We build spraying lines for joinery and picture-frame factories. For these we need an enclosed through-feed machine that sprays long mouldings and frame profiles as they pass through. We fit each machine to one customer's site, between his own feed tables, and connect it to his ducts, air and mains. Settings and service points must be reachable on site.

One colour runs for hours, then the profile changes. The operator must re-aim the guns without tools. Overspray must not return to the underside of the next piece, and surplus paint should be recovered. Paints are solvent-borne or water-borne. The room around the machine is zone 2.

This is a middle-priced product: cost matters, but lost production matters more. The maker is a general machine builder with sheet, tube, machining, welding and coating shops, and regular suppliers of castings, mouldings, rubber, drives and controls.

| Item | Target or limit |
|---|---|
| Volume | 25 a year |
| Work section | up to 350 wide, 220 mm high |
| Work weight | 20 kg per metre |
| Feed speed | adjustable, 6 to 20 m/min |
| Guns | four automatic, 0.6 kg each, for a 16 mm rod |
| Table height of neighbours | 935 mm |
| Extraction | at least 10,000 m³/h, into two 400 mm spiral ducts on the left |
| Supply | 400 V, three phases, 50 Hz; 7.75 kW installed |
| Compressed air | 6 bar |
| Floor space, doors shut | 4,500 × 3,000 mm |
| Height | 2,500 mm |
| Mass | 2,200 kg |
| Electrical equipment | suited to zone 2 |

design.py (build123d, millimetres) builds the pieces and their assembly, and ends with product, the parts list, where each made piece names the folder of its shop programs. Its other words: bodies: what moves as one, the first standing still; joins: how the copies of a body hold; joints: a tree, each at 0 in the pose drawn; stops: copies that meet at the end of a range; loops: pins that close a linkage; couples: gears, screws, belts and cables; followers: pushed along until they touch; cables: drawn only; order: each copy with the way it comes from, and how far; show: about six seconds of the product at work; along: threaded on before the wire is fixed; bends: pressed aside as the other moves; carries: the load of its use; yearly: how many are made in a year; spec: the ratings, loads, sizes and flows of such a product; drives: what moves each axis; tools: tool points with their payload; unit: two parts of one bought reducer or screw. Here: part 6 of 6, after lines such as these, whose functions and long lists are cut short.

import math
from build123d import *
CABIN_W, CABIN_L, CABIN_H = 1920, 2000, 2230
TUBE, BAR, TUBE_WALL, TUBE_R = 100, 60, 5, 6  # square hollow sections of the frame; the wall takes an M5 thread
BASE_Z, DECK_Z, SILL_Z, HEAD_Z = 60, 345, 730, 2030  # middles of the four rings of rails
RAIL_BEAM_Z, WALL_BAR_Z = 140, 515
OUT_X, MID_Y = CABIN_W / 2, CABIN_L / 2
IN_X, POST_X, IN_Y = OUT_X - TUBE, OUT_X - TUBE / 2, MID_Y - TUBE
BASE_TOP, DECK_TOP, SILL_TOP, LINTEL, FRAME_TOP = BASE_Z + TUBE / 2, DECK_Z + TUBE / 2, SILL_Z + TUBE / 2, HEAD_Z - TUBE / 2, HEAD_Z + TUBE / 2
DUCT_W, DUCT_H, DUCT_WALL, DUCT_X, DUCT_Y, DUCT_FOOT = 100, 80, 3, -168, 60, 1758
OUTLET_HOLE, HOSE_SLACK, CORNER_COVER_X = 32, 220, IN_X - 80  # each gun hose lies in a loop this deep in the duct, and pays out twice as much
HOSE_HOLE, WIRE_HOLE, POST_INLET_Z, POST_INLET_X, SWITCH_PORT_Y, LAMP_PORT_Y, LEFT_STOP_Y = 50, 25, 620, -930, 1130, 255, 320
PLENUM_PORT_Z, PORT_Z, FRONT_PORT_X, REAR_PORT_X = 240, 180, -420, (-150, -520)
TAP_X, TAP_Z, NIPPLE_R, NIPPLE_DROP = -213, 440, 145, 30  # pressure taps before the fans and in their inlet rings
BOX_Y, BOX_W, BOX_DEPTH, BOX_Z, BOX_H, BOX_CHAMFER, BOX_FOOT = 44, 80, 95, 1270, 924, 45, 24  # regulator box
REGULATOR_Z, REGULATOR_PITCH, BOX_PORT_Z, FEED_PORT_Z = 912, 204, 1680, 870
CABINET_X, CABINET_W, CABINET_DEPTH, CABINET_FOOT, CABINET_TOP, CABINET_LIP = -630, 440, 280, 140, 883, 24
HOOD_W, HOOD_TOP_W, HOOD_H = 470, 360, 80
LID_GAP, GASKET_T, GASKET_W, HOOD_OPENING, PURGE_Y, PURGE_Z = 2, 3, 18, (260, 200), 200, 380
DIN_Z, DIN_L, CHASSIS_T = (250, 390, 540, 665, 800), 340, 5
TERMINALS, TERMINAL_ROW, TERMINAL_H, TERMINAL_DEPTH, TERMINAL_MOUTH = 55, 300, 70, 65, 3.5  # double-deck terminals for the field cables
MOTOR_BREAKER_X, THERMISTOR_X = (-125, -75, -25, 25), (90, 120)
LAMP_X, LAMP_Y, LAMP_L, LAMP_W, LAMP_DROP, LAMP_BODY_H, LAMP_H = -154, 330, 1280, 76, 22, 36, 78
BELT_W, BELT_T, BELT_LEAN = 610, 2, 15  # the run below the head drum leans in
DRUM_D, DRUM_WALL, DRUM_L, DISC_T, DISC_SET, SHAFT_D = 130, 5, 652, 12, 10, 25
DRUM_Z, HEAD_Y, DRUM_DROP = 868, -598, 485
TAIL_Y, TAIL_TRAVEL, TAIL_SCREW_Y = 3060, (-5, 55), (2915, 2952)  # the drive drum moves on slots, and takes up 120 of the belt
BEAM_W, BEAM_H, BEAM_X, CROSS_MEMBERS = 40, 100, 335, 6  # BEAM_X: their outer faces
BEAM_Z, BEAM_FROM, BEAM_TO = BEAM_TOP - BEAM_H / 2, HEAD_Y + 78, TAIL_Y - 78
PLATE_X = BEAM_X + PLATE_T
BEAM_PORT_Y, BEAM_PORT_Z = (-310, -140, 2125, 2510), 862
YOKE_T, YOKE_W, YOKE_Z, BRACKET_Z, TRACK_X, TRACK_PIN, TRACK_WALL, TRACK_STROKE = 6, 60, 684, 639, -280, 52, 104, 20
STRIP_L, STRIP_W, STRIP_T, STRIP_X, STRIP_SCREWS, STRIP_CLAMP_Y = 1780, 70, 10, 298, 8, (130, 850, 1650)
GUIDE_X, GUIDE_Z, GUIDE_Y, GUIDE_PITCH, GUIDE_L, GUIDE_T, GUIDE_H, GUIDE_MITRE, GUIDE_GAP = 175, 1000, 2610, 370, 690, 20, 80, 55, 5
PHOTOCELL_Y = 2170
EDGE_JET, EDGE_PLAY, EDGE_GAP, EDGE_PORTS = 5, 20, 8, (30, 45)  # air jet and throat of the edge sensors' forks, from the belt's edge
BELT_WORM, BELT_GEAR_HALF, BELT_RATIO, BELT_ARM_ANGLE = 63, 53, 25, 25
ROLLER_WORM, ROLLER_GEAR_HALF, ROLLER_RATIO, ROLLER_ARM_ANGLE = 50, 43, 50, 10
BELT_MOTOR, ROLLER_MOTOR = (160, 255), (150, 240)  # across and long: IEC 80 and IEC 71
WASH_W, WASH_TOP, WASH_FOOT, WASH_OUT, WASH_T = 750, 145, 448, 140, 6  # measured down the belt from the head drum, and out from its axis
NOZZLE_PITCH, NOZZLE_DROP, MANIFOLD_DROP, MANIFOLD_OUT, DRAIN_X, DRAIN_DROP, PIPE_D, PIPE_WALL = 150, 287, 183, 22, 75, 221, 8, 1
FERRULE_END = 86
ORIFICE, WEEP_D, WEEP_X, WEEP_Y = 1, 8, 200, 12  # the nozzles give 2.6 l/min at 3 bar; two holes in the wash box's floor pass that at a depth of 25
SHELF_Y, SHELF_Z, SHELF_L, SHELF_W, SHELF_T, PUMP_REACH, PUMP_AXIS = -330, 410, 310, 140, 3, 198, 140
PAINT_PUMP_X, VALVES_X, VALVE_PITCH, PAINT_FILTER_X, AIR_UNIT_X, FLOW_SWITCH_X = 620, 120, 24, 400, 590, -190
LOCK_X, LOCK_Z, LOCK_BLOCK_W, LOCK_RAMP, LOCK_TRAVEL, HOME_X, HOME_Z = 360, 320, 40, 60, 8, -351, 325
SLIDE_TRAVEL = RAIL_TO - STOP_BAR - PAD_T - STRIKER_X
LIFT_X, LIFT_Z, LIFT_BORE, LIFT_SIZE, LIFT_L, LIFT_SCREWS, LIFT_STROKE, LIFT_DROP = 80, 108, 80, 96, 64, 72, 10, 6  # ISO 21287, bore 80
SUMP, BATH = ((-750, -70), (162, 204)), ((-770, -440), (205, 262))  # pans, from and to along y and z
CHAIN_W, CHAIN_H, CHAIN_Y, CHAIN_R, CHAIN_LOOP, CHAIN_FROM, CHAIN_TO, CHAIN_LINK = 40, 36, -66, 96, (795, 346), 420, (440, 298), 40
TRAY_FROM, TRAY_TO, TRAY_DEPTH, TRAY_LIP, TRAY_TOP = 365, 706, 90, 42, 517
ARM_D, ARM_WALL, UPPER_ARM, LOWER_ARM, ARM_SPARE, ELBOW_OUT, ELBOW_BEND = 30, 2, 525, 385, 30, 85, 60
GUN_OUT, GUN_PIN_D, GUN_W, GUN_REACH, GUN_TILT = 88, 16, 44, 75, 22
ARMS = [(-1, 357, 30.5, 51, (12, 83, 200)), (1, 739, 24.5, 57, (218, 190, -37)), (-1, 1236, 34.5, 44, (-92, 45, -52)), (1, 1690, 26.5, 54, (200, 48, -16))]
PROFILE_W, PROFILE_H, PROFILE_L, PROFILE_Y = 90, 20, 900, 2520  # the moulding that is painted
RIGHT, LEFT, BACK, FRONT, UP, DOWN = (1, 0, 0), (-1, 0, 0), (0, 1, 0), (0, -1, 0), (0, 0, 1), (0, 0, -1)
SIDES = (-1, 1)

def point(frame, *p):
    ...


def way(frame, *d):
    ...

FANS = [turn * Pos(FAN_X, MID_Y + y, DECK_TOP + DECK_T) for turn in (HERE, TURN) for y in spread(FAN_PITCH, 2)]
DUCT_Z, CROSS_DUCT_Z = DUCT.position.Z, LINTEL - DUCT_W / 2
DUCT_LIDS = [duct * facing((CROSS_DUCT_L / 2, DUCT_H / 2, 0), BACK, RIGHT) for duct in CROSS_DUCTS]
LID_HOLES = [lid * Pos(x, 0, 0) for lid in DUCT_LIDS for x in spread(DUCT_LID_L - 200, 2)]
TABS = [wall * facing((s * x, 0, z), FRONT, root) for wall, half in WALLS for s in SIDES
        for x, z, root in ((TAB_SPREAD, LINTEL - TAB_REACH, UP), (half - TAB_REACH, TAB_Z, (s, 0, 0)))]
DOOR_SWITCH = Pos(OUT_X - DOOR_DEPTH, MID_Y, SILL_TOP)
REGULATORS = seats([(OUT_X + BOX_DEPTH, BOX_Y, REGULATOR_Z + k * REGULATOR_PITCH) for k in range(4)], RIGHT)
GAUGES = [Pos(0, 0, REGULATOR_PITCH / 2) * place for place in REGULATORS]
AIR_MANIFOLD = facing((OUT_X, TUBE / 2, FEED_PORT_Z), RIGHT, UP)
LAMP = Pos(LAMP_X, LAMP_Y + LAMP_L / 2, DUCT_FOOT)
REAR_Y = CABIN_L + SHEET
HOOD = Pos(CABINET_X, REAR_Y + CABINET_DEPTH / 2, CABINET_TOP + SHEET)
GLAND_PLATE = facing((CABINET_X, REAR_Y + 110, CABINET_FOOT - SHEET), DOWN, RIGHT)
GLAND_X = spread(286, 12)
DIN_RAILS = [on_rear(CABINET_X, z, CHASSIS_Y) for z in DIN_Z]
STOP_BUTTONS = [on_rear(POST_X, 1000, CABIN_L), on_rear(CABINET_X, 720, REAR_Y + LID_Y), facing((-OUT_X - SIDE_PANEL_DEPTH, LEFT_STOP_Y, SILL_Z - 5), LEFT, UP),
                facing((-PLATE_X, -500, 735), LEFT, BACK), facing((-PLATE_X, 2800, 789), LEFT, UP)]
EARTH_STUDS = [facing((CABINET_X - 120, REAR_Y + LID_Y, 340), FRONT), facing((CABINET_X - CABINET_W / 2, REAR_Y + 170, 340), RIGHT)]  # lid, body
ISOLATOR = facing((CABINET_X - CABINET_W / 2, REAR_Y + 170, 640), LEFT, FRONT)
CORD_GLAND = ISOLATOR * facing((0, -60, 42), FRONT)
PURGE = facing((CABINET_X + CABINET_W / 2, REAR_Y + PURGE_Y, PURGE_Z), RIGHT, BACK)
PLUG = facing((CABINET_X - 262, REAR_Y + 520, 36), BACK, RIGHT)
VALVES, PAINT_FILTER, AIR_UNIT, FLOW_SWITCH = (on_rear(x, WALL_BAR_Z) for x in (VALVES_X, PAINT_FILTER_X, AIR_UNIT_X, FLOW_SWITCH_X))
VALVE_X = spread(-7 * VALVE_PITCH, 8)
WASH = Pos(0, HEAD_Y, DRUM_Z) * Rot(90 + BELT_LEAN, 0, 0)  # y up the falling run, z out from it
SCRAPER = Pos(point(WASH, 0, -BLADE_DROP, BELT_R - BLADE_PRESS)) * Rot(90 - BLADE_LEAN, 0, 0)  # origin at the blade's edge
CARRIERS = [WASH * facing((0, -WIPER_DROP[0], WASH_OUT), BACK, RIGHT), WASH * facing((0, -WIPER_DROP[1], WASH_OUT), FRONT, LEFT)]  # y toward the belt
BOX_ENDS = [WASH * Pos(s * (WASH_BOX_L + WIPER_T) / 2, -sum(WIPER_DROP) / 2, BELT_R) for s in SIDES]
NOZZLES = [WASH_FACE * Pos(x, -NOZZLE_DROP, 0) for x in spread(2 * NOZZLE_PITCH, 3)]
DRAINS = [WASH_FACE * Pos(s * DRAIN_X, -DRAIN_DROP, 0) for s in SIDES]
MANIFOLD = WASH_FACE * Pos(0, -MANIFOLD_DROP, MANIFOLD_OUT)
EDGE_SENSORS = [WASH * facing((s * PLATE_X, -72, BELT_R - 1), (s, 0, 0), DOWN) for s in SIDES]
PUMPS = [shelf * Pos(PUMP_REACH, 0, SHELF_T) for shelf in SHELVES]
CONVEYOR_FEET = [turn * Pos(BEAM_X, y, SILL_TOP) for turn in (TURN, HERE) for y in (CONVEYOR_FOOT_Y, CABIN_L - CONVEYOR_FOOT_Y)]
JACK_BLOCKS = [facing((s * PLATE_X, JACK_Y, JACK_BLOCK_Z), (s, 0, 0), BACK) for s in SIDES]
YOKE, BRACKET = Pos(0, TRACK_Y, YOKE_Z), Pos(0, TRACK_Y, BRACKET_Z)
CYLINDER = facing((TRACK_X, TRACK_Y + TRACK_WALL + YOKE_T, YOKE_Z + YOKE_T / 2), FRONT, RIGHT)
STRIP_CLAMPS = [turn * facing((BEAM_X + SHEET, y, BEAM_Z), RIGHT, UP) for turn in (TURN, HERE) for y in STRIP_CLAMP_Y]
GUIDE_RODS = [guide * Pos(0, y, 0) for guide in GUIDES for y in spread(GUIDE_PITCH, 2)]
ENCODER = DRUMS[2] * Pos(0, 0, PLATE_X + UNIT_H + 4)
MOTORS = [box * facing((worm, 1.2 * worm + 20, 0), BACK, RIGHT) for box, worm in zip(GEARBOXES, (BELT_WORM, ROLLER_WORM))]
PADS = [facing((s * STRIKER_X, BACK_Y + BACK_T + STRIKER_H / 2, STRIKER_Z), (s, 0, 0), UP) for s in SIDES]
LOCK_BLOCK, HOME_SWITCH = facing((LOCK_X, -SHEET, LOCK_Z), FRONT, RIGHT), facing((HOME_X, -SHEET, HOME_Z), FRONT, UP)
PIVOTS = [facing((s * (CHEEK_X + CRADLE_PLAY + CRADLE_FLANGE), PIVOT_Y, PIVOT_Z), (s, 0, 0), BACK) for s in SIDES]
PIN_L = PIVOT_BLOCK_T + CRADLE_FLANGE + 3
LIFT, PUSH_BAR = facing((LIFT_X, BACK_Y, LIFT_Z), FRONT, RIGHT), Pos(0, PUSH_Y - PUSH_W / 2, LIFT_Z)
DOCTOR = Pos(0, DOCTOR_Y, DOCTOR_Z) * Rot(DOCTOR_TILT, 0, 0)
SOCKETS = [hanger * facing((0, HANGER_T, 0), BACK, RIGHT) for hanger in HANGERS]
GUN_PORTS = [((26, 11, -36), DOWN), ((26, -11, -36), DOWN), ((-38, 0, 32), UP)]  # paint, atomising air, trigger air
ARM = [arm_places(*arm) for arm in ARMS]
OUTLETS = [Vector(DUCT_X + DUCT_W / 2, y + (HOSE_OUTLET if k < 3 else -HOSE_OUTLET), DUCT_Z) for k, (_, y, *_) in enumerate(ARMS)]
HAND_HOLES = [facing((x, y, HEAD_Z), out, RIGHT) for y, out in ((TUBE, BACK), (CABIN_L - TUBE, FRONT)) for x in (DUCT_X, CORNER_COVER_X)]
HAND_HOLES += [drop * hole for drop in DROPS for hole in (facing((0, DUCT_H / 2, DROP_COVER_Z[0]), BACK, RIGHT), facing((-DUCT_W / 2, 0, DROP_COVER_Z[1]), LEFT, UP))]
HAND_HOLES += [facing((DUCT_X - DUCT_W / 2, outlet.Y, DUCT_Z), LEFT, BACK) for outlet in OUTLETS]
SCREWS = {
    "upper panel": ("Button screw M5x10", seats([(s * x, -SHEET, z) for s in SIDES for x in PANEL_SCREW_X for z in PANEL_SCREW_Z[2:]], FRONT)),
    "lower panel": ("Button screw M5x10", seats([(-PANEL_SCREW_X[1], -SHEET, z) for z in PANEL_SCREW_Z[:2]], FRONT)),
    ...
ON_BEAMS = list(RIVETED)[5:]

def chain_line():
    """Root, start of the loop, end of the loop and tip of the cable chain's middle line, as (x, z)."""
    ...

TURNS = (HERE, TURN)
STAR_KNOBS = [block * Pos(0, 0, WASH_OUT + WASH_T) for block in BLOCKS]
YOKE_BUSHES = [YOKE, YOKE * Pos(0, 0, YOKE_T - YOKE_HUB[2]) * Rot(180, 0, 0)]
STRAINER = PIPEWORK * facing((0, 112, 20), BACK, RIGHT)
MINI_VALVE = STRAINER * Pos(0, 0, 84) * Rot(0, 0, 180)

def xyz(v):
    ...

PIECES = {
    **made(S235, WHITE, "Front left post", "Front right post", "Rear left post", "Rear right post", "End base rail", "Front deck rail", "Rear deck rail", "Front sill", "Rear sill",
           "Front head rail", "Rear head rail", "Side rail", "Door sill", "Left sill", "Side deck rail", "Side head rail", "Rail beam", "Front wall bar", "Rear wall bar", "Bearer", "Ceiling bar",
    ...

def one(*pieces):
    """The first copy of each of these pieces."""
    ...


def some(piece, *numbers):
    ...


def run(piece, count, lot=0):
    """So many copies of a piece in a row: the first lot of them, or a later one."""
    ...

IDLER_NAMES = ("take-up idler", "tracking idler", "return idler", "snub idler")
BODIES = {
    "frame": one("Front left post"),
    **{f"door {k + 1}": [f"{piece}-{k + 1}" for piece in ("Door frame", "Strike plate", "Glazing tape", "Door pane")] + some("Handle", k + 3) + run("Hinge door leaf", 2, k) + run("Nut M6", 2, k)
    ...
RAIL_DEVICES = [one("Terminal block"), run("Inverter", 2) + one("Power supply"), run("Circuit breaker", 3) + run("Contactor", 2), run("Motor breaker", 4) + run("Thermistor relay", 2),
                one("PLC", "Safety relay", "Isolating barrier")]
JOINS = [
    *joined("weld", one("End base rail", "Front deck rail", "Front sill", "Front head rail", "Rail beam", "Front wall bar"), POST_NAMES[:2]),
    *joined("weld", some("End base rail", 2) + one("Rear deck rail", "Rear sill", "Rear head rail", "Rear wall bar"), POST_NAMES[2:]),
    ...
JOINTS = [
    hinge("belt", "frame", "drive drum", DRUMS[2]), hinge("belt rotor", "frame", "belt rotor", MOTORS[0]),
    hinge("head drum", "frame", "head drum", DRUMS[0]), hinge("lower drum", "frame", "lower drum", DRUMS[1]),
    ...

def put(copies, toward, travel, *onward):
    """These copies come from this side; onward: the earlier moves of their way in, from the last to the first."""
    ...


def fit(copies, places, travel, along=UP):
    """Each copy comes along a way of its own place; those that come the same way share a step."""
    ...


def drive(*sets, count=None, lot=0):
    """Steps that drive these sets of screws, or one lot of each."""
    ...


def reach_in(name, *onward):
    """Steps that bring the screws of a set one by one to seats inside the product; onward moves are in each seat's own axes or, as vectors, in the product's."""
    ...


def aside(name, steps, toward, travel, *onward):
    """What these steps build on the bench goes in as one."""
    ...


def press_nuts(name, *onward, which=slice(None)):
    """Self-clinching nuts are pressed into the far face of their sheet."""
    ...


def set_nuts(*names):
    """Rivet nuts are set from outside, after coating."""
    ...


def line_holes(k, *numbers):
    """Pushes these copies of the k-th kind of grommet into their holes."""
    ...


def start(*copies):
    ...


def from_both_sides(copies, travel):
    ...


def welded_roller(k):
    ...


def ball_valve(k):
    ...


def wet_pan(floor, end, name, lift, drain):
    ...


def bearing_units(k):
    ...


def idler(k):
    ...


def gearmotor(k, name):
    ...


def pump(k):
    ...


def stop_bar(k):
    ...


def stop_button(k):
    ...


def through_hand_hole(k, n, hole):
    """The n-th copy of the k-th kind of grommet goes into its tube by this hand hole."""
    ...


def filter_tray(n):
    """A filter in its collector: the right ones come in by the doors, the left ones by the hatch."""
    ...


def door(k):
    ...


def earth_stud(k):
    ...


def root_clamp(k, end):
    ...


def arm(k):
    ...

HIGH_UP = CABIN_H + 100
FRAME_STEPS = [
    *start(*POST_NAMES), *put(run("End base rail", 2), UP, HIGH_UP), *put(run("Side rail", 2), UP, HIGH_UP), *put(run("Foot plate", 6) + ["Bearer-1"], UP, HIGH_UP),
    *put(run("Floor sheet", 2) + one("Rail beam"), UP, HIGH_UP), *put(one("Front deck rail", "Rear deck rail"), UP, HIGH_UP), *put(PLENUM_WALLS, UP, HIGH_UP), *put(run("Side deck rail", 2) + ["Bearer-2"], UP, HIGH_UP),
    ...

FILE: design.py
CABIN_STEPS = [
    *line_holes(0, 9, 10, 11), *line_holes(1, 1), *line_holes(2, 1, 2, 3), *line_holes(3, 3, 4, 5), *line_holes(6, 1, 2, 3, 4), *line_holes(7, 1), *put(["Earth lock washer-4"], BACK, 10), *drive("frame earth"),
    *[step for k, n, hole in ((2, 4, 1), (2, 5, 3), (2, 6, 0), (2, 7, 2), (5, 1, 5), (5, 2, 7)) for step in through_hand_hole(k, n, HAND_HOLES[hole])],
    *through_hand_hole(0, 12, LID_HOLES[2]), *through_hand_hole(1, 2, LID_HOLES[3]),
    *fit(run("Hand cover", len(HAND_HOLES)) + run("Duct lid", 2), HAND_HOLES + DUCT_LIDS, 20), *drive("cover", "duct lid"),  # the hoses are drawn in first
    *[step for n in range(1, 5) for step in put([f"Fan frame-{n}", f"Fan impeller-{n}"], UP, HIGH_UP)], *drive("fan"),
    *filter_tray(1), *filter_tray(2),
    *put(one("Upper front panel", "Lower front panel"), FRONT, 50), *put(one("Rear panel"), BACK, 50), *drive("upper panel", "lower panel", "rear panel"), *line_holes(3, 1, 2), *line_holes(7, 2), *ball_valve(2),
    *put(run("Slide rail", 2), FRONT, 30), *drive("rail"),  # they are shimmed true to each other
    *stop_bar(0), *put(one("Lock block", "Home switch"), FRONT, 30), *drive("lock block", "home switch"),
    *aside("right wall", start("Right panel-1") + put(run("Panel spacer", 6), LEFT, 20) + put(["Panel seal-1"], LEFT, 20), RIGHT, 50),
    *aside("left wall", start("Left panel-1") + put(run("Panel spacer", 6, 1), RIGHT, 20) + put(one("Exhaust box"), LEFT, 20) + put(run("Exhaust spigot", 2), LEFT, 20)
           + press_nuts("stop button", which=slice(2, 4)) + put(["Panel seal-2"], RIGHT, 20), LEFT, 50), *drive("side panel"),
    *filter_tray(3), *filter_tray(4), *put(one("Filter hatch"), LEFT, 20), *drive("hatch"),
    *aside("bar", start("Arm bar-1") + root_clamp(1, FRONT) + root_clamp(0, FRONT) + root_clamp(2, BACK) + root_clamp(3, BACK)
           + fit(run("Bar socket", 2), SOCKETS, 30, DOWN) + fit(run("Hanger", 2), SOCKETS, 70, DOWN) + drive("socket", "bar"), FRONT, CABIN_L), *reach_in("hanger", Vector(0, 0, -600), Vector(0, -CABIN_L, 0)),
    *put(one("Lamp body", "Lamp diffuser"), DOWN, 100), *drive("lamp"),
    *[step for k in range(4) for step in arm(k)],
    *aside("fascia", start("End fascia-1") + put(["Side fascia-1"], RIGHT, 100) + put(["Side fascia-2"], LEFT, 100) + put(["End fascia-2"], BACK, 100) + press_nuts("roof"), UP, 50), *drive("fascia"),
    *put(run("Ceiling filter", 4), UP, 200), *put(run("Roof sheet", 2), UP, 50), *drive("roof"),
]
CONVEYOR_STEPS = [
    *aside("bed", start("Left beam-1") + put(run("Cross member", CROSS_MEMBERS), RIGHT, 20) + put(one("Right beam"), RIGHT, 20) + set_nuts(*ON_BEAMS) + put(run("Slider bed", 2), UP, 20) + drive("bed")
           + fit(run("Conveyor foot", 4), CONVEYOR_FEET, 20, RIGHT) + drive("foot to beam") + line_holes(0, *range(1, 9)), BACK, 2900), *drive("foot to sill"),
    *fit(run("Glass washer", 12), TABS, 30), *put(["End pane-1"], FRONT, 800), *put(["End pane-2"], BACK, 40, (0, 0, 1300)),
    *fit(run("Glass bush", 8), TABS, 15), *fit(run("Point fixing", 8), TABS, 22), *fit(run("Hazard strip", 2), TURNS, 10, FRONT),
    *put(one("Head plate", "Tail plate"), LEFT, 50), *drive("head plate", count=6), *put(run("Washer M8", 4, 1), LEFT, 10), *drive("tail plate", count=4),
    *[step for k in range(3) for step in aside(f"drum {k + 1}", welded_roller(k), RIGHT, 1000)],
    *aside("take-up idler", idler(0), RIGHT, 1000), *aside("guard", start("Take-up guard-1") + press_nuts("guard"), RIGHT, 1000),
    *put(["Head plate-2", "Tail plate-2"], RIGHT, 120), *drive("head plate", count=6, lot=1), *put(run("Washer M8", 4, 2), RIGHT, 10), *drive("tail plate", count=4, lot=1), *drive("guard"),
    *[step for k in range(3) for step in bearing_units(k)],
    *[step for k, side in enumerate((LEFT, RIGHT)) for step in aside(f"tensioner {k + 1}", start(f"Tension block-{k + 1}") + drive("tension", count=1, lot=k), side, 30)], *drive("tension block"),
    *from_both_sides(run("Take-up slider", 2), 50), *drive("take-up axle"),
    *fit(run("Jack block", 2), JACK_BLOCKS, 20), *drive("jack block"), *put(run("Nut M12", 2), UP, 20), *from_both_sides(run("Nut M12", 2, 1), 60), *drive("jack"),
    *from_both_sides(run("Slider hood", 2), 60), *drive("slider hood"),
    *aside("return idler", idler(2), DOWN, 100), *drive("return axle"),
    *fit(run("Belt bar", 2), [WASH] * 2, 100), *put(run("Belt bar", 2, 1), DOWN, 150), *drive("backing bar", "nip bar"),
    *from_both_sides(run("Snub bracket", 2), 20), *drive("snub bracket"), *put(["Belt bar-6"], BACK, 300), *drive("snub bar"), *aside("snub idler", idler(3), BACK, 300), *drive("snub axle"),
    *aside("centring", start("Tracking bracket-1") + put(one("Tracking pivot"), UP, 20)
           + aside("yoke", start("Tracking yoke-1") + put(one("Yoke hub"), DOWN, 50) + fit(run("Pivot bush", 2), YOKE_BUSHES, 15), UP, 60) + put(one("Support washer"), UP, 10) + put(one("Circlip"), UP, 10)
           + put(one("Cylinder body", "Cylinder rod"), BACK, 80) + drive("cylinder") + put(one("Clevis pin"), UP, 30)
           + aside("tracking idler", idler(1), FRONT, 120) + drive("tracking axle") + put(["Belt bar-5"], FRONT, 60) + drive("yoke bar"), DOWN, 300), *drive("tracking bracket"),
    *fit(run("Edge sensor", 2), [WASH] * 2, 80), *drive("edge sensor"),
    {"put": one("Belt"), "in_place": "threaded"},  # it is threaded open and hot-spliced on the infeed bed, and changed the same way
    *put(run("Drum guard", 2), UP, 40), *drive("drum guard"), *stop_button(3), *stop_button(4),
    *gearmotor(0, "Belt"), *put(one("Encoder body", "Encoder hub"), RIGHT, 80), *drive("encoder", "encoder hub"),
    *[step for k, side in enumerate((LEFT, RIGHT)) for step in aside(f"edge {k + 1}", start(f"Edge strip-{k + 1}") + put(some("Edge cover", k + 1), UP, 120) + drive("strip", count=STRIP_SCREWS, lot=k)
                                                                   + put(run("Corner cap", 2, k), UP, 20), side, 100)],
    *fit(run("Strip clamp", 6), STRIP_CLAMPS, 20), *drive("strip clamp"),
    *fit(run("Guide bracket", 4), GUIDE_RODS, 20, RIGHT), *drive("guide bracket"), *put(run("Guide rail", 2), UP, 100), *fit(run("Guide rod", 4), GUIDE_RODS, 260, RIGHT),
    *fit(run("Washer", 4), GUIDE_RODS, 10, RIGHT), *drive("guide stop"), *put(run("Guide knob", 4), UP, 22),
    *put(one("Photocell"), LEFT, 20), *drive("photocell"),
    *put(run("Cover block", 2), LEFT, 20), *put(run("Cover block", 2, 1), RIGHT, 20), *drive("block"),
]
GLAZING_STEPS = [
    *put(one("Door switch"), UP, 20), *drive("door switch"), *door(0), *door(1), *reach_in("hinge", (0, 0, 60), Vector(0, 0, 70), Vector(-CABIN_W, 0, 0)),
    *put(one("Side pane"), LEFT, 30), *put(run("Glass bush", 4, 2), LEFT, 15), *put(run("Point fixing", 4, 2), LEFT, 22),
    *put(one("Air manifold"), RIGHT, 20), *drive("air manifold"),
    *aside("regulators", start("Regulator box-1") + put(["Regulator cheek-1"], FRONT, 10) + aside("box frame", start("Regulator frame-1") + press_nuts("box lid"), BACK, 10) + put(run("Regulator", 4), LEFT, 140) + put(run("Regulator nut", 4), RIGHT, 45)
           + put(run("Gauge", 4), RIGHT, 45) + put(run("Gauge nut", 4), LEFT, 100), RIGHT, 30), *drive("box"), *put(one("Regulator lid"), RIGHT, 110), *drive("box lid"),
]
CRADLE_STEPS = [
    *start("Left cheek-1"), *aside("roller", welded_roller(3), RIGHT, 100), *put(one("Right cheek"), RIGHT, 250), *bearing_units(3),
    *wet_pan("Solvent bath", "Bath end", "bath", 200, put(one("Bath bung"), UP, 10)), *wet_pan("Sump", "Sump end", "sump", 250, put(one("Drain socket"), DOWN, 10) + ball_valve(1)),
    *put(one("Push bar"), DOWN, 60), *drive("push bar"),
    *aside("dryer", start("Dryer bar-1") + put(["Wiper-3"], FRONT, 10) + put(["Wiper bar-3"], FRONT, 10) + drive("wiper", count=5, lot=2), UP, 150), *drive("dryer bar"),
    *aside("doctor", start("Doctor bar-1") + fit(one("Doctor blade"), [DOCTOR], 10) + drive("doctor blade") + fit(one("Apron"), [DOCTOR], 10, FRONT) + drive("apron"), UP, 150),
    *put(one("Doctor hub"), LEFT, 10), *drive("hub flange", "doctor hub", "doctor bar"), *aside("chute", start("Chute-1") + put(one("Chute root"), LEFT, 10), RIGHT, 20), *drive("chute"), *gearmotor(1, "Roller"),
]
CLEANER_STEPS = [
    *aside("cleaner", start("Back plate-1") + put(run("Carriage", 4), BACK, 20) + drive("carriage") + put(run("Striker", 2), BACK, 20) + drive("striker") + fit(run("Stop pad", 2), PADS, 10)
           + put(run("Pivot block", 2), FRONT, 20) + drive("pivot block") + fit(run("Cradle bush", 2), PIVOTS, 25, DOWN) + put(one("Lift cylinder body", "Lift cylinder rod"), FRONT, 20) + drive("lift")
           + aside("cradle", CRADLE_STEPS, FRONT, 120) + fit(run("Shoulder screw", 2), PIVOTS, PIN_L + 20), RIGHT, 1400),
    *stop_bar(1), *put(one("Plunger body", "Plunger pin"), FRONT, 30),
    *put(one("Chain tray"), FRONT, 100), *drive("tray"), *put(one("Chain fixed run", "Chain loop"), RIGHT, 600), *drive("chain root", "chain tip"),
]
WASHER_STEPS = [
    *aside("scraper", start("Blade holder-1") + from_both_sides(run("Scraper arm", 2), 60) + put(one("Spout"), RIGHT, 20) + fit(one("Scraper blade"), [SCRAPER], 30) + fit(one("Gutter"), [SCRAPER], 30) + drive("gutter"), FRONT, 150),
    *fit(run("Washer M8", 4), SCREWS["scraper arm"][1], 10), *drive("scraper arm"),
    *aside("washer", start("Wash plate-1") + fit(run("Wiper carrier", 2), [WASH] * 2, 20, DOWN) + from_both_sides(run("Wash box end", 2), 80) + fit(run("End seal", 2), BOX_ENDS, 30, DOWN)
           + fit(run("Wiper", 2), CARRIERS, 10) + fit(run("Wiper bar", 2), CARRIERS, 10) + drive("wiper", count=10) + fit(run("Nozzle elbow", 3) + run("Drain elbow", 2) + run("Handle", 2), [WASH] * 7, 15) + drive("wash handle")
           + aside("manifold", start("Link pipe-1") + from_both_sides(run("Manifold tee", 2), 25) + put(one("End pipe"), RIGHT, 25) + put(one("Hose ferrule"), LEFT, 25) + fit(run("Drop pipe", 2), [WASH] * 2, 25, FRONT), way(WASH, *BACK), 22),
           way(WASH, *UP), 100), *fit(run("Star knob", 4), STAR_KNOBS, 27),
    *pump(0), *put(one("Outlet pipe"), UP, 15), *ball_valve(0), *fit(one("Strainer"), [STRAINER], 12), *fit(one("Mini valve", "Mini valve handle"), [STRAINER] * 2, 12),
]
CONTROL_STEPS = [
    *put(one("Valve terminal", "Paint filter", "Air service unit", "Flow switch"), BACK, 400), *drive("wall units"), *pump(1),
    *aside("cabinet", start("Cabinet body-1") + press_nuts("cabinet lid", (0, 0, CABINET_TOP), which=slice(10)) + press_nuts("isolator", (0, 0, CABINET_TOP)) + press_nuts("purge unit", (0, 0, CABINET_TOP)) + earth_stud(1)
           + [step for k in range(2) for step in aside(f"lip {k + 1}", start(f"Cabinet lip-{k + 1}") + press_nuts("cabinet lid", which=slice(10 + k, 11 + k)), BACK, 10)]
           + aside("cabinet floor", start("Cabinet floor-1") + press_nuts("gland plate"), DOWN, 10) + put(one("Cabinet top"), UP, 10) + put(run("Console gable", 2), UP, 10) + put(one("Console hood"), UP, 90)
           + put(one("Gland plate"), DOWN, 10) + drive("gland plate"), BACK, 50), *line_holes(4, 1),
    *aside("chassis", start("Mounting plate-1") + put(run("Panel spacer", 4, 3), FRONT, 10) + put(run("DIN rail", len(DIN_Z)) + ["Earth lock washer-3"], BACK, 10) + drive("DIN rail", "earth")
           + put(sum(RAIL_DEVICES, []), RIGHT, DIN_L), BACK, CABINET_DEPTH), *reach_in("chassis", (0, 0, 10)),
    *put(one("Touchscreen"), UP, 50), *put(one("Isolator"), LEFT, 10), *drive("isolator"), *put(one("Cable gland"), DOWN, 12), *put(one("Purge unit"), RIGHT, 10), *drive("purge unit"),
    *aside("lid", start("Cabinet lid-1") + press_nuts("stop button", which=slice(2)) + earth_stud(0) + put(one("Lid gasket"), FRONT, 20), BACK, 10), *drive("cabinet lid"),
    *stop_button(0), *stop_button(1), *stop_button(2), *put(one("Supply plug", "Moulding"), UP, 100),
]


# ------------------------------------------------------------------ the product: cables and hoses
def route(body, bend, *corners):
    """Points of a line that runs straight from corner to corner and rounds each with this radius."""
    corners = [Vector(corner) for corner in corners]
    ways = [(b - a).normalized() for a, b in zip(corners, corners[1:])]
    points = [(corners[0], ways[0])]
    for corner, u, v in zip(corners[1:], ways, ways[1:]):
        reach = bend * math.tan(math.radians(u.get_angle(v)) / 2)
        points += [(corner - u * reach, u), (corner + v * reach, v)]
    return [[body, xyz(at), xyz(toward)] for at, toward in points + [(corners[-1], ways[-1])]]


def cable(d, finish, *corners, then=()):
    return {"d": d, "finish": finish, "through": route("frame", 3.3 * d, *corners) + list(then)}


def bow(*points):
    """Points of a free length of line, each with the way that it runs there."""
    return [["frame", xyz(at), xyz(Vector(toward).normalized())] for at, toward in points]


def lane(k, *corners):
    """Corners moved into the k-th of nine lanes, which lie apart along x, y and z."""
    return [Vector(corner) + Vector(k % 3 - 1, k // 3 - 1, (k + k // 3) % 3 - 1) * 9 for corner in corners]


CORD, EARTH_WIRE, PAINT_HOSE, AIR_HOSE = "black rubber", "#7fb52a plastic", "#17171a plastic", "#2f66c4 plastic"
WALL_Y, REAR_POST_Y = REAR_Y + 60, CABIN_L - TUBE / 2
UP_REAR_POST = [(POST_X, WALL_Y + 30, POST_INLET_Z), (POST_X, REAR_POST_Y, POST_INLET_Z), (POST_X, REAR_POST_Y, HEAD_Z), (DUCT_X, CABIN_L - DUCT_Y, HEAD_Z), (DUCT_X, CABIN_L - DUCT_Y, DUCT_Z)]
UP_FRONT_POST = [(OUT_X + 24, TUBE / 2, BOX_PORT_Z), (POST_X, TUBE / 2, BOX_PORT_Z), (POST_X, TUBE / 2, HEAD_Z), (DUCT_X, DUCT_Y, HEAD_Z), (DUCT_X, DUCT_Y, DUCT_Z)]


def arm_hose(k, j):
    """From the duct through both tubes to the gun: paint (0), atomising air (1) or trigger air (2)."""
    n, places, side = k + 1, ARM[k], ARMS[k][0]
    upper, lower, gun = places["upper"], places["lower"], places["gun"]
    out, down, along = way(upper, *UP), way(lower, *UP), Vector(BACK)
    under, over = way(places["clamps"][0], *DOWN), way(places["clamps"][2], *UP)
    a, b = ((4.5, -3), (-4.5, -3), (0, 6))[j]  # where it lies in the tubes
    ahead = math.copysign(1, OUTLETS[k].Y - ARMS[k][1])
    mouth, tip = point(upper, 0, 0, -ARM_SPARE) + under * a + along * b, point(upper, 0, 0, UPPER_ARM + ARM_SPARE) + under * a + along * b
    outlet = OUTLETS[k] + Vector(0, b, -a)
    if side < 0:
        sling = [(Vector(20, outlet.Y - ahead * 35, outlet.Z + 8), (0.9, -0.3 * ahead, -0.25)), (mouth - out * (30 - a) - under * 38 + along * ahead * 55, (0.1, -0.75 * ahead, -0.65))]
    else:
        sling = [(Vector(-72, outlet.Y - ahead * 45, outlet.Z - 12), (0, -0.9 * ahead, -0.4)), (mouth - out * 40 + along * ahead * 45 + Vector(0, 0, 12), (0, -0.85 * ahead, -0.5))]
    points = [("frame", outlet, RIGHT), *[("frame", at, toward) for at, toward in sling], (f"upper arm {n}", mouth, out), (f"upper arm {n}", tip, out)]
    inside = over * -a + along * b
    knee = lower.position + over * -a
    points += [(f"upper arm {n}", tip + out * (66 - a) + under * (56 - a) + along * 24, under * 0.9 + along * 0.4), (f"upper arm {n}", knee + along * 92 + out * 48 + under * 36, -out * 0.8 - under * 0.6)]
    points = [[body, xyz(at), xyz(Vector(toward).normalized())] for body, at, toward in points]
    end = point(lower, -ELBOW_OUT, 0, LOWER_ARM + ARM_SPARE) + inside
    points += route(f"lower arm {n}", ELBOW_BEND - b, knee + along * ARM_SPARE + down * b, knee - along * (ELBOW_OUT - b) + down * b, end)
    port, inward = point(gun, *GUN_PORTS[j][0]), -way(gun, *GUN_PORTS[j][1])
    if j < 2:
        loop = [(f"wrist {n}", (end + port) / 2 + (down - inward) * 28 + Vector(side * 24, 0, -22), along)]
    else:
        loop = [(f"wrist {n}", end + down * 25 + along * 25, along), (f"gun {n}", point(gun, -60, 0, -30) - along * 42, way(gun, -0.6, 0, 0.8)), (f"gun {n}", point(gun, -62, 0, 72) - along * 20, way(gun, *RIGHT) + along * 0.6)]
    return points + [[body, xyz(at), xyz(Vector(toward).normalized())] for body, at, toward in loop + [(f"gun {n}", port, inward)]]


def to_outlet(k, j, feed, *corners):
    """A line from its source along the duct, past its outlet and back to it, and on to an arm."""
    line = arm_hose(k, j)
    (x, y, z), last = line[0][1], corners[-1]
    turn, out, back = y + math.copysign(HOSE_SLACK, y - last.Y), DUCT_X - 36, DUCT_X + 20
    slack = [(last.X, last.Y, z), (out, turn, z), (back, turn, z), (back, y, z), (x - DUCT_WALL, y, z)]
    return cable((8, 8, 4)[j], (PAINT_HOSE, AIR_HOSE, AIR_HOSE)[j], *feed, *corners[:-1], *slack, then=line[1:])


def gun_lines(k):
    paint, trigger, air = lane(k, *UP_REAR_POST), lane(k + 4, *UP_REAR_POST), lane(k, *UP_FRONT_POST)
    filter_port, valve_port, regulator_port = point(PAINT_FILTER, 27 - 18 * k, 25, 38), point(VALVES, VALVE_X[k], 50, 16), point(REGULATORS[k], 0, 0, -30) + Vector(0, 0, 21)
    rise = Vector(OUT_X + 20, BOX_Y - 8 + 8 * k, regulator_port.Z + 40)
    return [to_outlet(k, 0, [filter_port, (filter_port.X, filter_port.Y, paint[0].Z), (paint[0].X - 90, paint[0].Y, paint[0].Z)], *paint),
            to_outlet(k, 1, [regulator_port, regulator_port + Vector(0, 0, 14), rise + Vector(0, 0, 16), (rise.X, rise.Y, air[0].Z)], *air[1:]),
            to_outlet(k, 2, [valve_port, (valve_port.X, valve_port.Y, trigger[0].Z + 30), (trigger[0].X - 90, trigger[0].Y, trigger[0].Z)], *trigger)]


def air_branch(k):
    """From the manifold to the underside of a regulator."""
    inlet = point(REGULATORS[k], 0, 0, -32) - Vector(0, 0, 21)
    if k == 0:
        port = point(AIR_MANIFOLD, -22, 0, 32)
        return cable(8, AIR_HOSE, port, (inlet.X, inlet.Y, port.Z), inlet)
    port, way_up = point(AIR_MANIFOLD, 55, (8, -8, -8)[k - 1], (22, 24, 8)[k - 1]), Vector(OUT_X + (34, 34, 20)[k - 1], BOX_Y + (-28, 28, 30)[k - 1], 0)
    return cable(8, AIR_HOSE, port, port + Vector(0, 0, 15), way_up + Vector(0, 0, port.Z + 60), way_up + Vector(0, 0, inlet.Z - 80), inlet - Vector(0, 0, 30), inlet)


def terminal(rail, x, side=1, height=TERMINAL_H, depth=TERMINAL_DEPTH):
    """A terminal on the upper (1) or lower (-1) shoulder of a unit on one of the cabinet's rails."""
    return point(DIN_RAILS[rail], x, side * (height / 2 - 9), 0.7 * depth)


def wire(d, a, b, out=45, finish=CORD):
    """A loom from terminal to terminal, in front of the units."""
    y = max(a.Y, b.Y) + out
    return cable(d, finish, a, (a.X, y, a.Z), (b.X, y, b.Z), b)


def from_gland(k, side=0):
    """Corners from the terminal row through a grommet of the gland plate to a height below it."""
    hole = point(GLAND_PLATE, GLAND_X[k], 0, 0) + Vector(side, 0, 0)
    top = terminal(0, CABINET_X - hole.X, -1)
    return [top, (hole.X, hole.Y, top.Z), (hole.X, hole.Y, 30 + 7 * k)]


def up_the_wall(k, x, z, side=0):
    """From a grommet along the floor and up the infeed wall at x."""
    corners = from_gland(k, side)
    return [*corners, (x, corners[-1][1], corners[-1][2]), (x, corners[-1][1], z)]


def along_beam(side, start, end, k=0):
    """In at one port of a conveyor beam and out at another."""
    ahead, up = ((0, 0), (0, 6.5), (0, -6.5), (6.5, 0), (-6.5, 0))[k]
    y0, y1, x, z = BEAM_PORT_Y[start] + ahead, BEAM_PORT_Y[end] + ahead, side * (BEAM_X - 28), BEAM_PORT_Z + up
    return [(side * (BEAM_X + 45), y0, z), (x, y0, z), (x, y1, z), (side * (BEAM_X + 45), y1, z)]


def into_plenum(k):
    port = lane(k, (REAR_PORT_X[1], REAR_Y, PORT_Z))[0]
    top = terminal(0, CABINET_X - port.X - 40 + 10 * k, -1)
    return [top, (top.X, top.Y + 90, top.Z), (port.X, top.Y + 90, port.Z - 12), (port.X, REAR_Y + 40, port.Z), (port.X, CABIN_L - 160, port.Z)]


def through_plenum(k):
    """From the first port of the infeed wall to the port of the outfeed wall."""
    return lane(k, (REAR_PORT_X[0], WALL_Y, PORT_Z), (REAR_PORT_X[0], 320, PORT_Z), (FRONT_PORT_X, 150, PLENUM_PORT_Z), (FRONT_PORT_X, -70, PLENUM_PORT_Z))


def fan_cable(k):
    fan = FANS[k].position
    under = Vector(fan.X - math.copysign(45, fan.X), fan.Y, BASE_TOP + 12)
    return cable(8, CORD, *into_plenum(k), (math.copysign(200, fan.X), CABIN_L - 300, under.Z), (math.copysign(200, fan.X), fan.Y, under.Z), under, (under.X, under.Y, fan.Z - 250))


def fan_tap(k):
    """From a fan's inlet ring to the cross that joins all four to the flow switch."""
    nipple, clear_of_fan = (point(FANS[k], -r, 0, -NIPPLE_DROP) for r in (NIPPLE_R, NIPPLE_R + 90))
    return cable(6, AIR_HOSE, nipple, clear_of_fan, (clear_of_fan.X, clear_of_fan.Y, TAP_CROSS.Z + 60), TAP_CROSS)


def edge_tube(k, j):
    """Supply (0) or signal (1) of an edge sensor."""
    side, port = SIDES[k], point(EDGE_SENSORS[k], EDGE_PORTS[j], 0, 32)
    valve, outer = point(VALVES, 100, (8 + 12 * j) * side, 16), side * (BEAM_X + 72 - 6 * j)
    wall = [valve, valve + Vector(-50, 0, 0), (valve.X - 50, BEAM_PORT_Y[2], 660 - 6 * j), (side * (BEAM_X + 45), BEAM_PORT_Y[2], 660 - 6 * j)]
    bend = (outer, HEAD_Y + 20, port.Z + 34) if j else (outer, HEAD_Y, DRUM_Z)
    return cable(4, AIR_HOSE, *wall, *along_beam(side, 2, 0, j + 1), (outer, -335, 826 - 6 * j), bend, (outer, port.Y, port.Z), port)


def to_cleaner(d, finish, feed, k, shift, *onward):
    """Through the right beam and the cable chain, this far from the chain's middle."""
    inside = along_beam(1, 2, 1, k)[:-1]
    hanging = bow(((BEAM_X + 78, -135, 765), DOWN), ((BEAM_X, -100, 655), (-0.8, 0.2, -0.55)), ((BEAM_X - 45, CHAIN_Y, 540), DOWN), ((TRAY_FROM + 10, CHAIN_Y, CHAIN_PATH[0].Z), RIGHT))
    chain = [[body, [x, y + shift, z], toward] for body, (x, y, z), toward in hanging + THROUGH_CHAIN]
    return cable(d, finish, *feed, *inside, (PLATE_X, *inside[-1][1:]), then=chain + list(onward))


def drain_hose(k, end_x):
    tail = point(DRAINS[k], 0, -72, MANIFOLD_OUT)
    points = [(tail, way(WASH, *FRONT)), (((2 * tail.X + end_x) / 3 - 12 * SIDES[k], -700, 400), (0.2 * SIDES[k], -0.25, -0.95)), ((end_x, -735, BATH[1][0] + 16), (0.62 * SIDES[k], 0, -0.78))]
    return {"d": 22, "finish": CORD, "through": bow(*points)}


CHAIN_PATH = [Vector(x, CHAIN_Y, z) for x, z in chain_line()]
CHAIN_RETURN = (CHAIN_PATH[3] - CHAIN_PATH[2]).normalized()
THROUGH_CHAIN = [["cleaner", xyz(at), xyz(toward)] for at, toward in ((CHAIN_PATH[1], RIGHT), ((CHAIN_LOOP[0] + CHAIN_R, CHAIN_Y, CHAIN_LOOP[1]), DOWN), (CHAIN_PATH[2], CHAIN_RETURN), (CHAIN_PATH[3], CHAIN_RETURN))]
BELT_BOX, ROLLER_BOX = point(MOTORS[0], -BELT_MOTOR[0] / 2 - 22, 42, 105), point(MOTORS[1], -ROLLER_MOTOR[0] / 2 - 42, 0, 85)
VALVE_PORTS = [point(VALVES, x, -50, 16) for x in VALVE_X]
PUMP_AIR = [point(pump_place, 0, -48, PUMP_AXIS) for pump_place in PUMPS]
TAP_CROSS, LIFT_PORT = Vector(REAR_PORT_X[0] - 9, CABIN_L - 160, PORT_Z + 9), point(LIFT, LIFT_SIZE / 2, 0, 16)
LAMP_END, SWITCH_END, HOME_END = point(LAMP, -12, -LAMP_L / 2 - 22, -LAMP_DROP - 18), point(DOOR_SWITCH, -30, 70, 19), point(HOME_SWITCH, -23, 0, 16)

# Supply rails:
#   400 V 3~ 50 Hz, 15 A: plug, cord 5 x 4 mm2, isolator 32 A, breakers 1 to 3; the earth core goes to the terminal row, and from there a wire each to mounting plate, cabinet, lid and frame.
#   Breaker 1, contactor 1: four fans, 4 x 2.9 A, each by its own motor breaker, set to 2.9 A, and a cable 7 x 1.5 mm2 through the plenum; their thermal contacts lie in the contactor's latching coil circuit.
#   Breaker 2, contactor 2: inverter 1 (2.2 A) to the belt motor (2.0 A), inverter 2 to the roller motor (1.1 A); screened 4 x 1.5 + 2 x 0.5 mm2 in the conveyor beams.
#     The two thin cores lead each motor's thermistors to a relay of its own, which drops contactor 2 until it is reset.
#   Breaker 3, 230 V: lamp 36 W, and the power supply.
#   24 V 5 A from the power supply: PLC, touchscreen, safety and thermistor relays, barrier, valve coils and sensors, 2.5 A in all. Door.
# PLC inputs: encoder (counter), air pressure switch, motor breakers, both edge switches, safety relay. PLC outputs: valves, contactor 1, the inverters' start and speed.
# When the belt's edge cuts a sensor's jet, the PLC steers the idler away in short pulses and waits a turn of the belt between them; if the jet stays cut for three turns, it stops the belt.
# The five stop buttons and the door, home, flow and purge switches lie in the safety relay's two channels, with the motor breakers' contacts; it drops contactor 2, the inverters' torque and the air dump valve.
# Air 6 bar, 1100 l/min: service unit to the purge unit (before the dump valve), to the valve terminal, and through the door sill to the manifold and its four regulators.
# Paint, in conductive hose: drum, pump, filter, four guns. Solvent, 3 bar: sump, pump, strainer, nozzles, wash box, its weep holes or overflow hoses, bath, and over its weir to the sump.
CABLES = [
    cable(14, CORD, PLUG.position, (PLUG.position.X, REAR_Y + 170, 7), point(CORD_GLAND, 0, 0, -12)),
    cable(10, CORD, ISOLATOR.position, (CABINET_X + 115, REAR_Y + 170, ISOLATOR.position.Z + 14), terminal(2, -115, 1, 85, 75)),
    *[wire(8, terminal(2, a, 1, 85, 75), terminal(2, b, 1, 85, 75), 60) for a, b in ((-135, -79), (-59, -3))],  # links from breaker to breaker
    cable(5, EARTH_WIRE, ISOLATOR.position - Vector(0, 0, 8), (CABINET_X - 140, REAR_Y + 170, 632), (CABINET_X - 140, REAR_Y + 170, terminal(0, 143).Z), terminal(0, 143)),
    wire(5, terminal(0, -140), SCREWS["earth"][1][0].position + Vector(0, 3, 0), finish=EARTH_WIRE),
    *[cable(5, EARTH_WIRE, terminal(0, x), (CABINET_X - x, REAR_Y + 170, terminal(0, x).Z), (CABINET_X - x, REAR_Y + 170, stud.position.Z), point(stud, 0, 0, 12)) for x, stud in zip((120, 132), EARTH_STUDS)],
    cable(5, EARTH_WIRE, *up_the_wall(11, -POST_X, 200), SCREWS["frame earth"][1][0].position + Vector(0, 3, 0)),
    wire(5, terminal(2, 17, -1, 85, 75), terminal(0, 20), 140), wire(4, terminal(4, 10, -1, 100, 78), terminal(2, 50, 1, 78, 88), 50),
    wire(8, terminal(2, -115, -1, 85, 75), terminal(2, 65, 1, 78, 88), 60), wire(8, terminal(2, -59, -1, 85, 75), terminal(2, 115, 1, 78, 88), 70),
    *[line for x in MOTOR_BREAKER_X for line in (wire(6, terminal(2, 65, -1, 78, 88), terminal(3, x, 1, 90, 85), 50), wire(6, terminal(3, x, -1, 90, 85), terminal(0, x - 10), 110))],
    *[line for x in THERMISTOR_X for line in (wire(4, terminal(3, x, -1, 90, 85), terminal(0, x - 20), 110), wire(4, terminal(3, x, 1, 90, 85), terminal(2, 102, 1, 78, 88), 50))],
    wire(4, terminal(3, MOTOR_BREAKER_X[-1] + 15, 1, 90, 85), terminal(4, 70, 1, 100, 115), 60), wire(6, terminal(4, 130, -1, 100, 110), terminal(0, 100), 110),
    *[wire(4, terminal(4, 125, 1, 100, 110), end, 60) for end in (terminal(4, 90, 1, 100, 115), terminal(4, 10, 1, 100, 78))],
    cable(4, CORD, PURGE.position, PURGE.position - Vector(40, 0, 0), (CABINET_X - 75, REAR_Y + PURGE_Y, terminal(4, 75, -1, 100, 115).Z), terminal(4, 75, -1, 100, 115)),
    wire(5, terminal(2, -3, -1, 85, 75), terminal(1, 110, 1, 125, 114), 60),
    *[line for x in (-100, -10) for line in (wire(6, terminal(2, 115, -1, 78, 88), terminal(1, x, 1, 143, 132), 60), wire(8, terminal(1, x, -1, 143, 132), terminal(0, x + 30), 60),
                                             wire(5, terminal(4, x, -1, 100, 78), terminal(1, x + 24, 1, 143, 132), 80))],
    wire(5, terminal(1, 110, -1, 125, 114), terminal(0, 110), 60), wire(8, terminal(4, -55, -1, 100, 78), terminal(0, 60), 130), wire(6, terminal(4, 80, -1, 100, 115), terminal(0, 130), 100),
    wire(4, terminal(4, 95, -1, 100, 115), terminal(2, 128, 1, 78, 88), 50),
    cable(6, CORD, terminal(4, -10, 1, 100, 78), point(HOOD, 0, 0, -52), point(HOOD, 0, 0, HOOD_H - 40)),
    cable(5, CORD, terminal(4, 65, -1, 100, 115), (CABINET_X, REAR_Y + 200, STOP_BUTTONS[1].position.Z), STOP_BUTTONS[1].position),
    *[fan_cable(k) for k in range(4)],
    cable(5, CORD, *up_the_wall(8, POST_X + 10, SILL_Z), (POST_X + 10, SWITCH_PORT_Y + 200, SILL_Z), (POST_X, SWITCH_PORT_Y, SILL_Z), (POST_X, SWITCH_PORT_Y, SWITCH_END.Z), SWITCH_END),
    cable(5, CORD, *into_plenum(5), (-180, CABIN_L - 300, PORT_Z), *through_plenum(5)[1:3], (FRONT_PORT_X + 9, HOME_END.Y, PLENUM_PORT_Z - 9), (HOME_END.X, HOME_END.Y, PLENUM_PORT_Z - 9), HOME_END),

    cable(7, CORD, *up_the_wall(0, -POST_X - 60, POST_INLET_Z), (POST_INLET_X, REAR_Y + 40, POST_INLET_Z), (POST_INLET_X, REAR_POST_Y, POST_INLET_Z), (-POST_X, CABIN_L - DUCT_Y, CROSS_DUCT_Z),
          (DUCT_X - 26, CABIN_L - DUCT_Y, CROSS_DUCT_Z), (DUCT_X - 16, CABIN_L - DUCT_Y, DUCT_Z - 10), (DUCT_X - 16, LAMP_Y + 100, DUCT_Z - 22), (DUCT_X - 16, LAMP_PORT_Y, DUCT_Z), (DUCT_X - 16, LAMP_PORT_Y, LAMP_END.Z), LAMP_END),
    cable(5, CORD, *up_the_wall(9, POST_INLET_X, POST_INLET_Z - 6.5), (POST_INLET_X, REAR_POST_Y - 15, POST_INLET_Z - 6.5), (-POST_X, REAR_POST_Y - 15, SILL_Z - 5), (-POST_X, LEFT_STOP_Y, SILL_Z - 5), STOP_BUTTONS[2].position),
    cable(5, CORD, *up_the_wall(10, FLOW_SWITCH_X, 400), point(FLOW_SWITCH, 0, -70, 38), point(FLOW_SWITCH, 0, -38, 38)),
    cable(6, AIR_HOSE, point(FLOW_SWITCH, -23, -30, 20), point(FLOW_SWITCH, -23, -200, 60), (TAP_CROSS.X, WALL_Y, TAP_CROSS.Z), TAP_CROSS), *[fan_tap(k) for k in range(4)],  # low side: the fans' inlet rings
    cable(6, AIR_HOSE, point(FLOW_SWITCH, FLOW_SWITCH_X - TAP_X, -30, 24), (TAP_X, REAR_Y + 24, TAP_Z), (TAP_X, CABIN_L - 140, TAP_Z)),  # high side: its open end lies between filters and fans
    cable(8, CORD, *up_the_wall(1, -BEAM_X - 45, 720), *along_beam(-1, 2, 3), (-BEAM_X - 90, BEAM_PORT_Y[3], BELT_BOX.Z), (-BEAM_X - 280, TAIL_Y - 200, BELT_BOX.Z), (-BEAM_X - 280, BELT_BOX.Y, BELT_BOX.Z), BELT_BOX),
    cable(5, CORD, *up_the_wall(2, -BEAM_X - 25, 740), (-PLATE_X - 12, PHOTOCELL_Y, 800), (-PLATE_X - 12, PHOTOCELL_Y, BEAM_Z + 56)),
    cable(5, CORD, *up_the_wall(3, BEAM_X + 45, 720), *along_beam(1, 2, 3, 3), (BEAM_X + 66, BEAM_PORT_Y[3] + 60, 790), (BEAM_X + 66, TAIL_Y, 790), point(ENCODER, 0, -36, 16)),
    to_cleaner(9, CORD, up_the_wall(4, BEAM_X + 60, 720), 0, 0, *route("cleaner", 30, CHAIN_PATH[3] + CHAIN_RETURN * 5, CHAIN_PATH[3] + CHAIN_RETURN * 40, (CHAIN_TO[0] - 30, -160, 262)),
               *route("cradle", 30, (ROLLER_BOX.X, -280, 280), (ROLLER_BOX.X, ROLLER_BOX.Y + 70, ROLLER_BOX.Z), ROLLER_BOX)),
    to_cleaner(4, AIR_HOSE, [VALVE_PORTS[7], VALVE_PORTS[7] + Vector(0, 0, -30), (BEAM_X - 15, WALL_Y + 90, VALVE_PORTS[7].Z - 30), (BEAM_X + 45, BEAM_PORT_Y[2] - 6.5, 700)], 4, 9,
               *route("cleaner", 14, *[CHAIN_PATH[3] + CHAIN_RETURN * far + Vector(0, 9, 0) for far in (5, 40)], (CHAIN_TO[0] - 40, LIFT_PORT.Y, LIFT_Z), LIFT_PORT)),
    cable(8, CORD, *up_the_wall(5, -60, WALL_BAR_Z - 30), (-60, REAR_Y + 16, WALL_BAR_Z + 35), point(VALVES, 100, 35, 16)),
    cable(5, CORD, *up_the_wall(6, POST_X + 25, 880), point(STOP_BUTTONS[0], -25, -70, 30), point(STOP_BUTTONS[0], -25, -34, 30)),
    cable(5, CORD, *up_the_wall(6, -BEAM_X - 58, 720, -5.5), *along_beam(-1, 2, 0, 3), (-BEAM_X - 45, -330, 780), point(STOP_BUTTONS[3], 90, 0, 30), point(STOP_BUTTONS[3], 34, 0, 30)),
    cable(5, CORD, *up_the_wall(6, -BEAM_X - 66, 720, 5.5), *along_beam(-1, 2, 3, 4), (-BEAM_X - 45, BEAM_PORT_Y[3], STOP_BUTTONS[4].position.Z), STOP_BUTTONS[4].position + Vector(-30, -34, 0)),
    cable(8, AIR_HOSE, point(AIR_UNIT, 45, -16, 24), point(AIR_UNIT, 90, -16, 24), (AIR_UNIT_X - 90, REAR_Y + 24, 270), (-320, REAR_Y + 24, 270), (-320, REAR_Y + PURGE_Y, 270), point(PURGE, 0, -110, 30), point(PURGE, 0, -60, 30)),
    cable(5, CORD, *up_the_wall(7, AIR_UNIT_X - 90, 400), point(AIR_UNIT, 90, -14, 55), point(AIR_UNIT, 45, -14, 55)),
    *[line for k in range(4) for line in gun_lines(k)],
    cable(8, AIR_HOSE, point(AIR_UNIT, 45, 10, 24), point(AIR_UNIT, 90, 10, 24), point(AIR_UNIT, 90, 90, 24), point(VALVES, -150, 90, 24), point(VALVES, -150, 35, 16), point(VALVES, -100, 35, 16)),
    cable(14, AIR_HOSE, *[point(AIR_UNIT, *p) for p in ((45, 10, 48), (100, 10, 48), (100, 10, 150), (100, SILL_Z - WALL_BAR_Z, 150))],
          (POST_X - 14, REAR_Y + 150, SILL_Z), (POST_X - 14, TUBE / 2, SILL_Z), (POST_X - 14, TUBE / 2, FEED_PORT_Z), point(AIR_MANIFOLD, 0, 0, -14)),
    *[air_branch(k) for k in range(4)],
    *[cable(4, AIR_HOSE, point(REGULATORS[k], 0, 0, -16) + Vector(0, 0, 21), point(GAUGES[k], 0, 0, -16) + Vector(0, 0, -60), point(GAUGES[k], 0, 0, -62) + Vector(0, 0, -30), point(GAUGES[k], 0, 0, -62), point(GAUGES[k], 0, 0, -38)) for k in range(4)],
    *[cable(6, AIR_HOSE, VALVE_PORTS[4] + Vector(0, 9 * k, 0), VALVE_PORTS[4] + Vector(0, 9 * k, -50), (TRACK_X, port.Y, 440), (TRACK_X, port.Y, 600), port) for k, port in enumerate(point(CYLINDER, 0, -32, z) for z in (-8, -50))],
    cable(8, AIR_HOSE, VALVE_PORTS[5], VALVE_PORTS[5] + Vector(0, 0, -70), (PAINT_PUMP_X - 200, REAR_Y + 140, 400), (PUMP_AIR[1].X + 70, REAR_Y + 70, PUMP_AIR[1].Z), PUMP_AIR[1] + Vector(70, 0, 0), PUMP_AIR[1]),
    cable(8, AIR_HOSE, VALVE_PORTS[6], VALVE_PORTS[6] + Vector(0, 0, -120), (VALVE_PORTS[6].X, WALL_Y, PORT_Z - 9), *through_plenum(0), (PUMP_AIR[0].X, -110, PUMP_AIR[0].Z), PUMP_AIR[0]),
    *[edge_tube(k, j) for k in range(2) for j in range(2)],
    cable(12, PAINT_HOSE, point(PUMPS[1], 0, 0, 245), point(PUMPS[1], 0, 0, 330), point(PAINT_FILTER, 0, 110, 170), point(PAINT_FILTER, 0, 0, 170), point(PAINT_FILTER, 0, 0, 105)),
    cable(16, PAINT_HOSE, point(PUMPS[1], 84, 0, 52), point(PUMPS[1], 190, 0, 52), point(PUMPS[1], 190, 0, -200)),  # suction hose for the paint drum
    cable(12, PAINT_HOSE, point(PUMPS[0], 84, 0, 52), point(PUMPS[0], 135, 0, 52), point(PUMPS[0], 135, -110, 52), (-PLATE_X - 50, -220, 380), (-250, -330, 380), (-250, -400, 280), (-250, -400, SUMP[1][0] + 8)),  # solvent from the sump
    cable(12, PAINT_HOSE, point(MINI_VALVE, 0, 0, 52), point(MINI_VALVE, 0, 0, 120), point(MANIFOLD, -420, 10, 20), point(MANIFOLD, -300, 0, 0), point(MANIFOLD, -NOZZLE_PITCH - FERRULE_END, 0, 0)),
    drain_hose(0, -160), drain_hose(1, 225),
]


def aimed(root, elbow, swivel, tilt):
    """A setting of all four arms, the right ones as mirror images of the left."""
    return {joint: angle for n, (side, *_) in enumerate(ARMS, 1)
            for joint, angle in ((f"root {n}.turn", root), (f"elbow {n}", elbow), (f"swivel {n}", side * swivel), (f"tilt {n}.turn", -side * tilt))}


SHOW_FEED, DEGREES_PER_MM = 1400, 360 / (math.pi * (DRUM_D + BELT_T))
product = {
    "name": "Through-feed profile painting machine",
    "yearly": 25,
    "pieces": PIECES,
    "bodies": BODIES,
    "joins": JOINS,
    "joints": JOINTS,
    "stops": [{"joint": "cleaner", "at": 0, "between": one("Stop pad", "Stop bar")}, {"joint": "cleaner", "at": SLIDE_TRAVEL, "between": ["Stop pad-2", "Stop bar-2"]}],
    "followers": [{"joint": "cradle", "between": one("Push bar", "Lift cylinder rod"), "toward": 1}],
    "loops": [{"between": ["yoke", "piston"], "type": "slot", "at": xyz(point(YOKE, TRACK_X, TRACK_PIN, YOKE_T / 2)), "axis": list(UP), "along": list(RIGHT)}],
    "couples": [{"follows": "belt rotor", "drive": "belt", "ratio": BELT_RATIO, "between": one("Belt rotor", "Belt worm wheel"), "unit": True},
                {"follows": "roller rotor", "drive": "roller", "ratio": ROLLER_RATIO, "between": one("Roller rotor", "Roller worm wheel"), "unit": True},
                *[{"follows": name, "drive": "belt", "between": [wheel, "Lagging-2"], "belt": "Belt-1"} for name, wheel in (("head drum", "Drum shell-1"), ("lower drum", "Lagging-1"))],
                *[{"follows": name, "drive": "belt", "between": [f"Idler shell-{k + 1}", "Lagging-2"], "belt": "Belt-1", "crossed": name != "tracking idler"} for k, name in enumerate(IDLER_NAMES)]],
    "bends": [["Doctor blade-1", "Roller shell-1"], ["Belt-1", "Idler shell-2"], ["Belt-1", "Belt bar-5"]],  # the belt goes with the skewed idler, and stays clear of its nip bar
    "drives": [{"joint": "belt", "by": one("Belt motor", "Belt rotor"), "rated": 100, "peak": 150, "speed": 360},  # 25 m/min at 54 Hz
               {"joint": "roller", "by": one("Roller motor", "Roller rotor"), "rated": 73, "peak": 125, "speed": 164},
               {"joint": "centring", "by": one("Cylinder body", "Cylinder rod"), "rated": 1050, "peak": 1180, "speed": 20},
               {"joint": "roller lift", "by": one("Lift cylinder body", "Lift cylinder rod"), "rated": 2700, "peak": 3010, "speed": 20},
               *[{"joint": f"fan {n}", "by": [f"Fan frame-{n}", f"Fan impeller-{n}"], "rated": 5, "peak": 10, "speed": 15000} for n in range(1, 5)]],
    "tools": [{"on": f"Spray gun-{k + 1}", "at": xyz(point(places["gun"], GUN_REACH, 0, 0)), "payload_kg": 0.5} for k, places in enumerate(ARM)],
    "cables": CABLES,
    "order": FRAME_STEPS + CABIN_STEPS + CONVEYOR_STEPS + GLAZING_STEPS + CLEANER_STEPS + WASHER_STEPS + CONTROL_STEPS,
    "show": [{"move": aimed(14, -20, 25, -15), "seconds": 0.9},
             {"move": {**aimed(0, 0, 0, 20), "left guide": PROFILE_W / 2 + 1 - GUIDE_X, "right guide": PROFILE_W / 2 + 1 - GUIDE_X}, "seconds": 0.9},
             {"move": {"belt": round(SHOW_FEED * DEGREES_PER_MM), "feed": SHOW_FEED, "roller": 540, "centring": 6, **{f"fan {n}": 7200 for n in range(1, 5)}}, "seconds": 3.4, "steady": True},
             {"move": {"roller lift": -LIFT_DROP, "lock pin": LOCK_TRAVEL}, "seconds": 0.3},
             {"move": {"cleaner": 320}, "seconds": 0.9}],
    "carries": [{"on": one("Slider bed"), "newtons": 350}],  # 20 kg a metre
    "spec": {"size": [None, 3950, CABIN_H], "grams": 2000000, "volts": 400, "watts": 7750,
             "flows": [{"of": "solvent", "bar": 3, "in": xyz(point(MANIFOLD, 4 - NOZZLE_PITCH - FERRULE_END, 0, 0)), "out": xyz(point(nozzle, 0, 0, -WASH_T - 4)), "bore": ORIFICE} for nozzle in NOZZLES]},
}
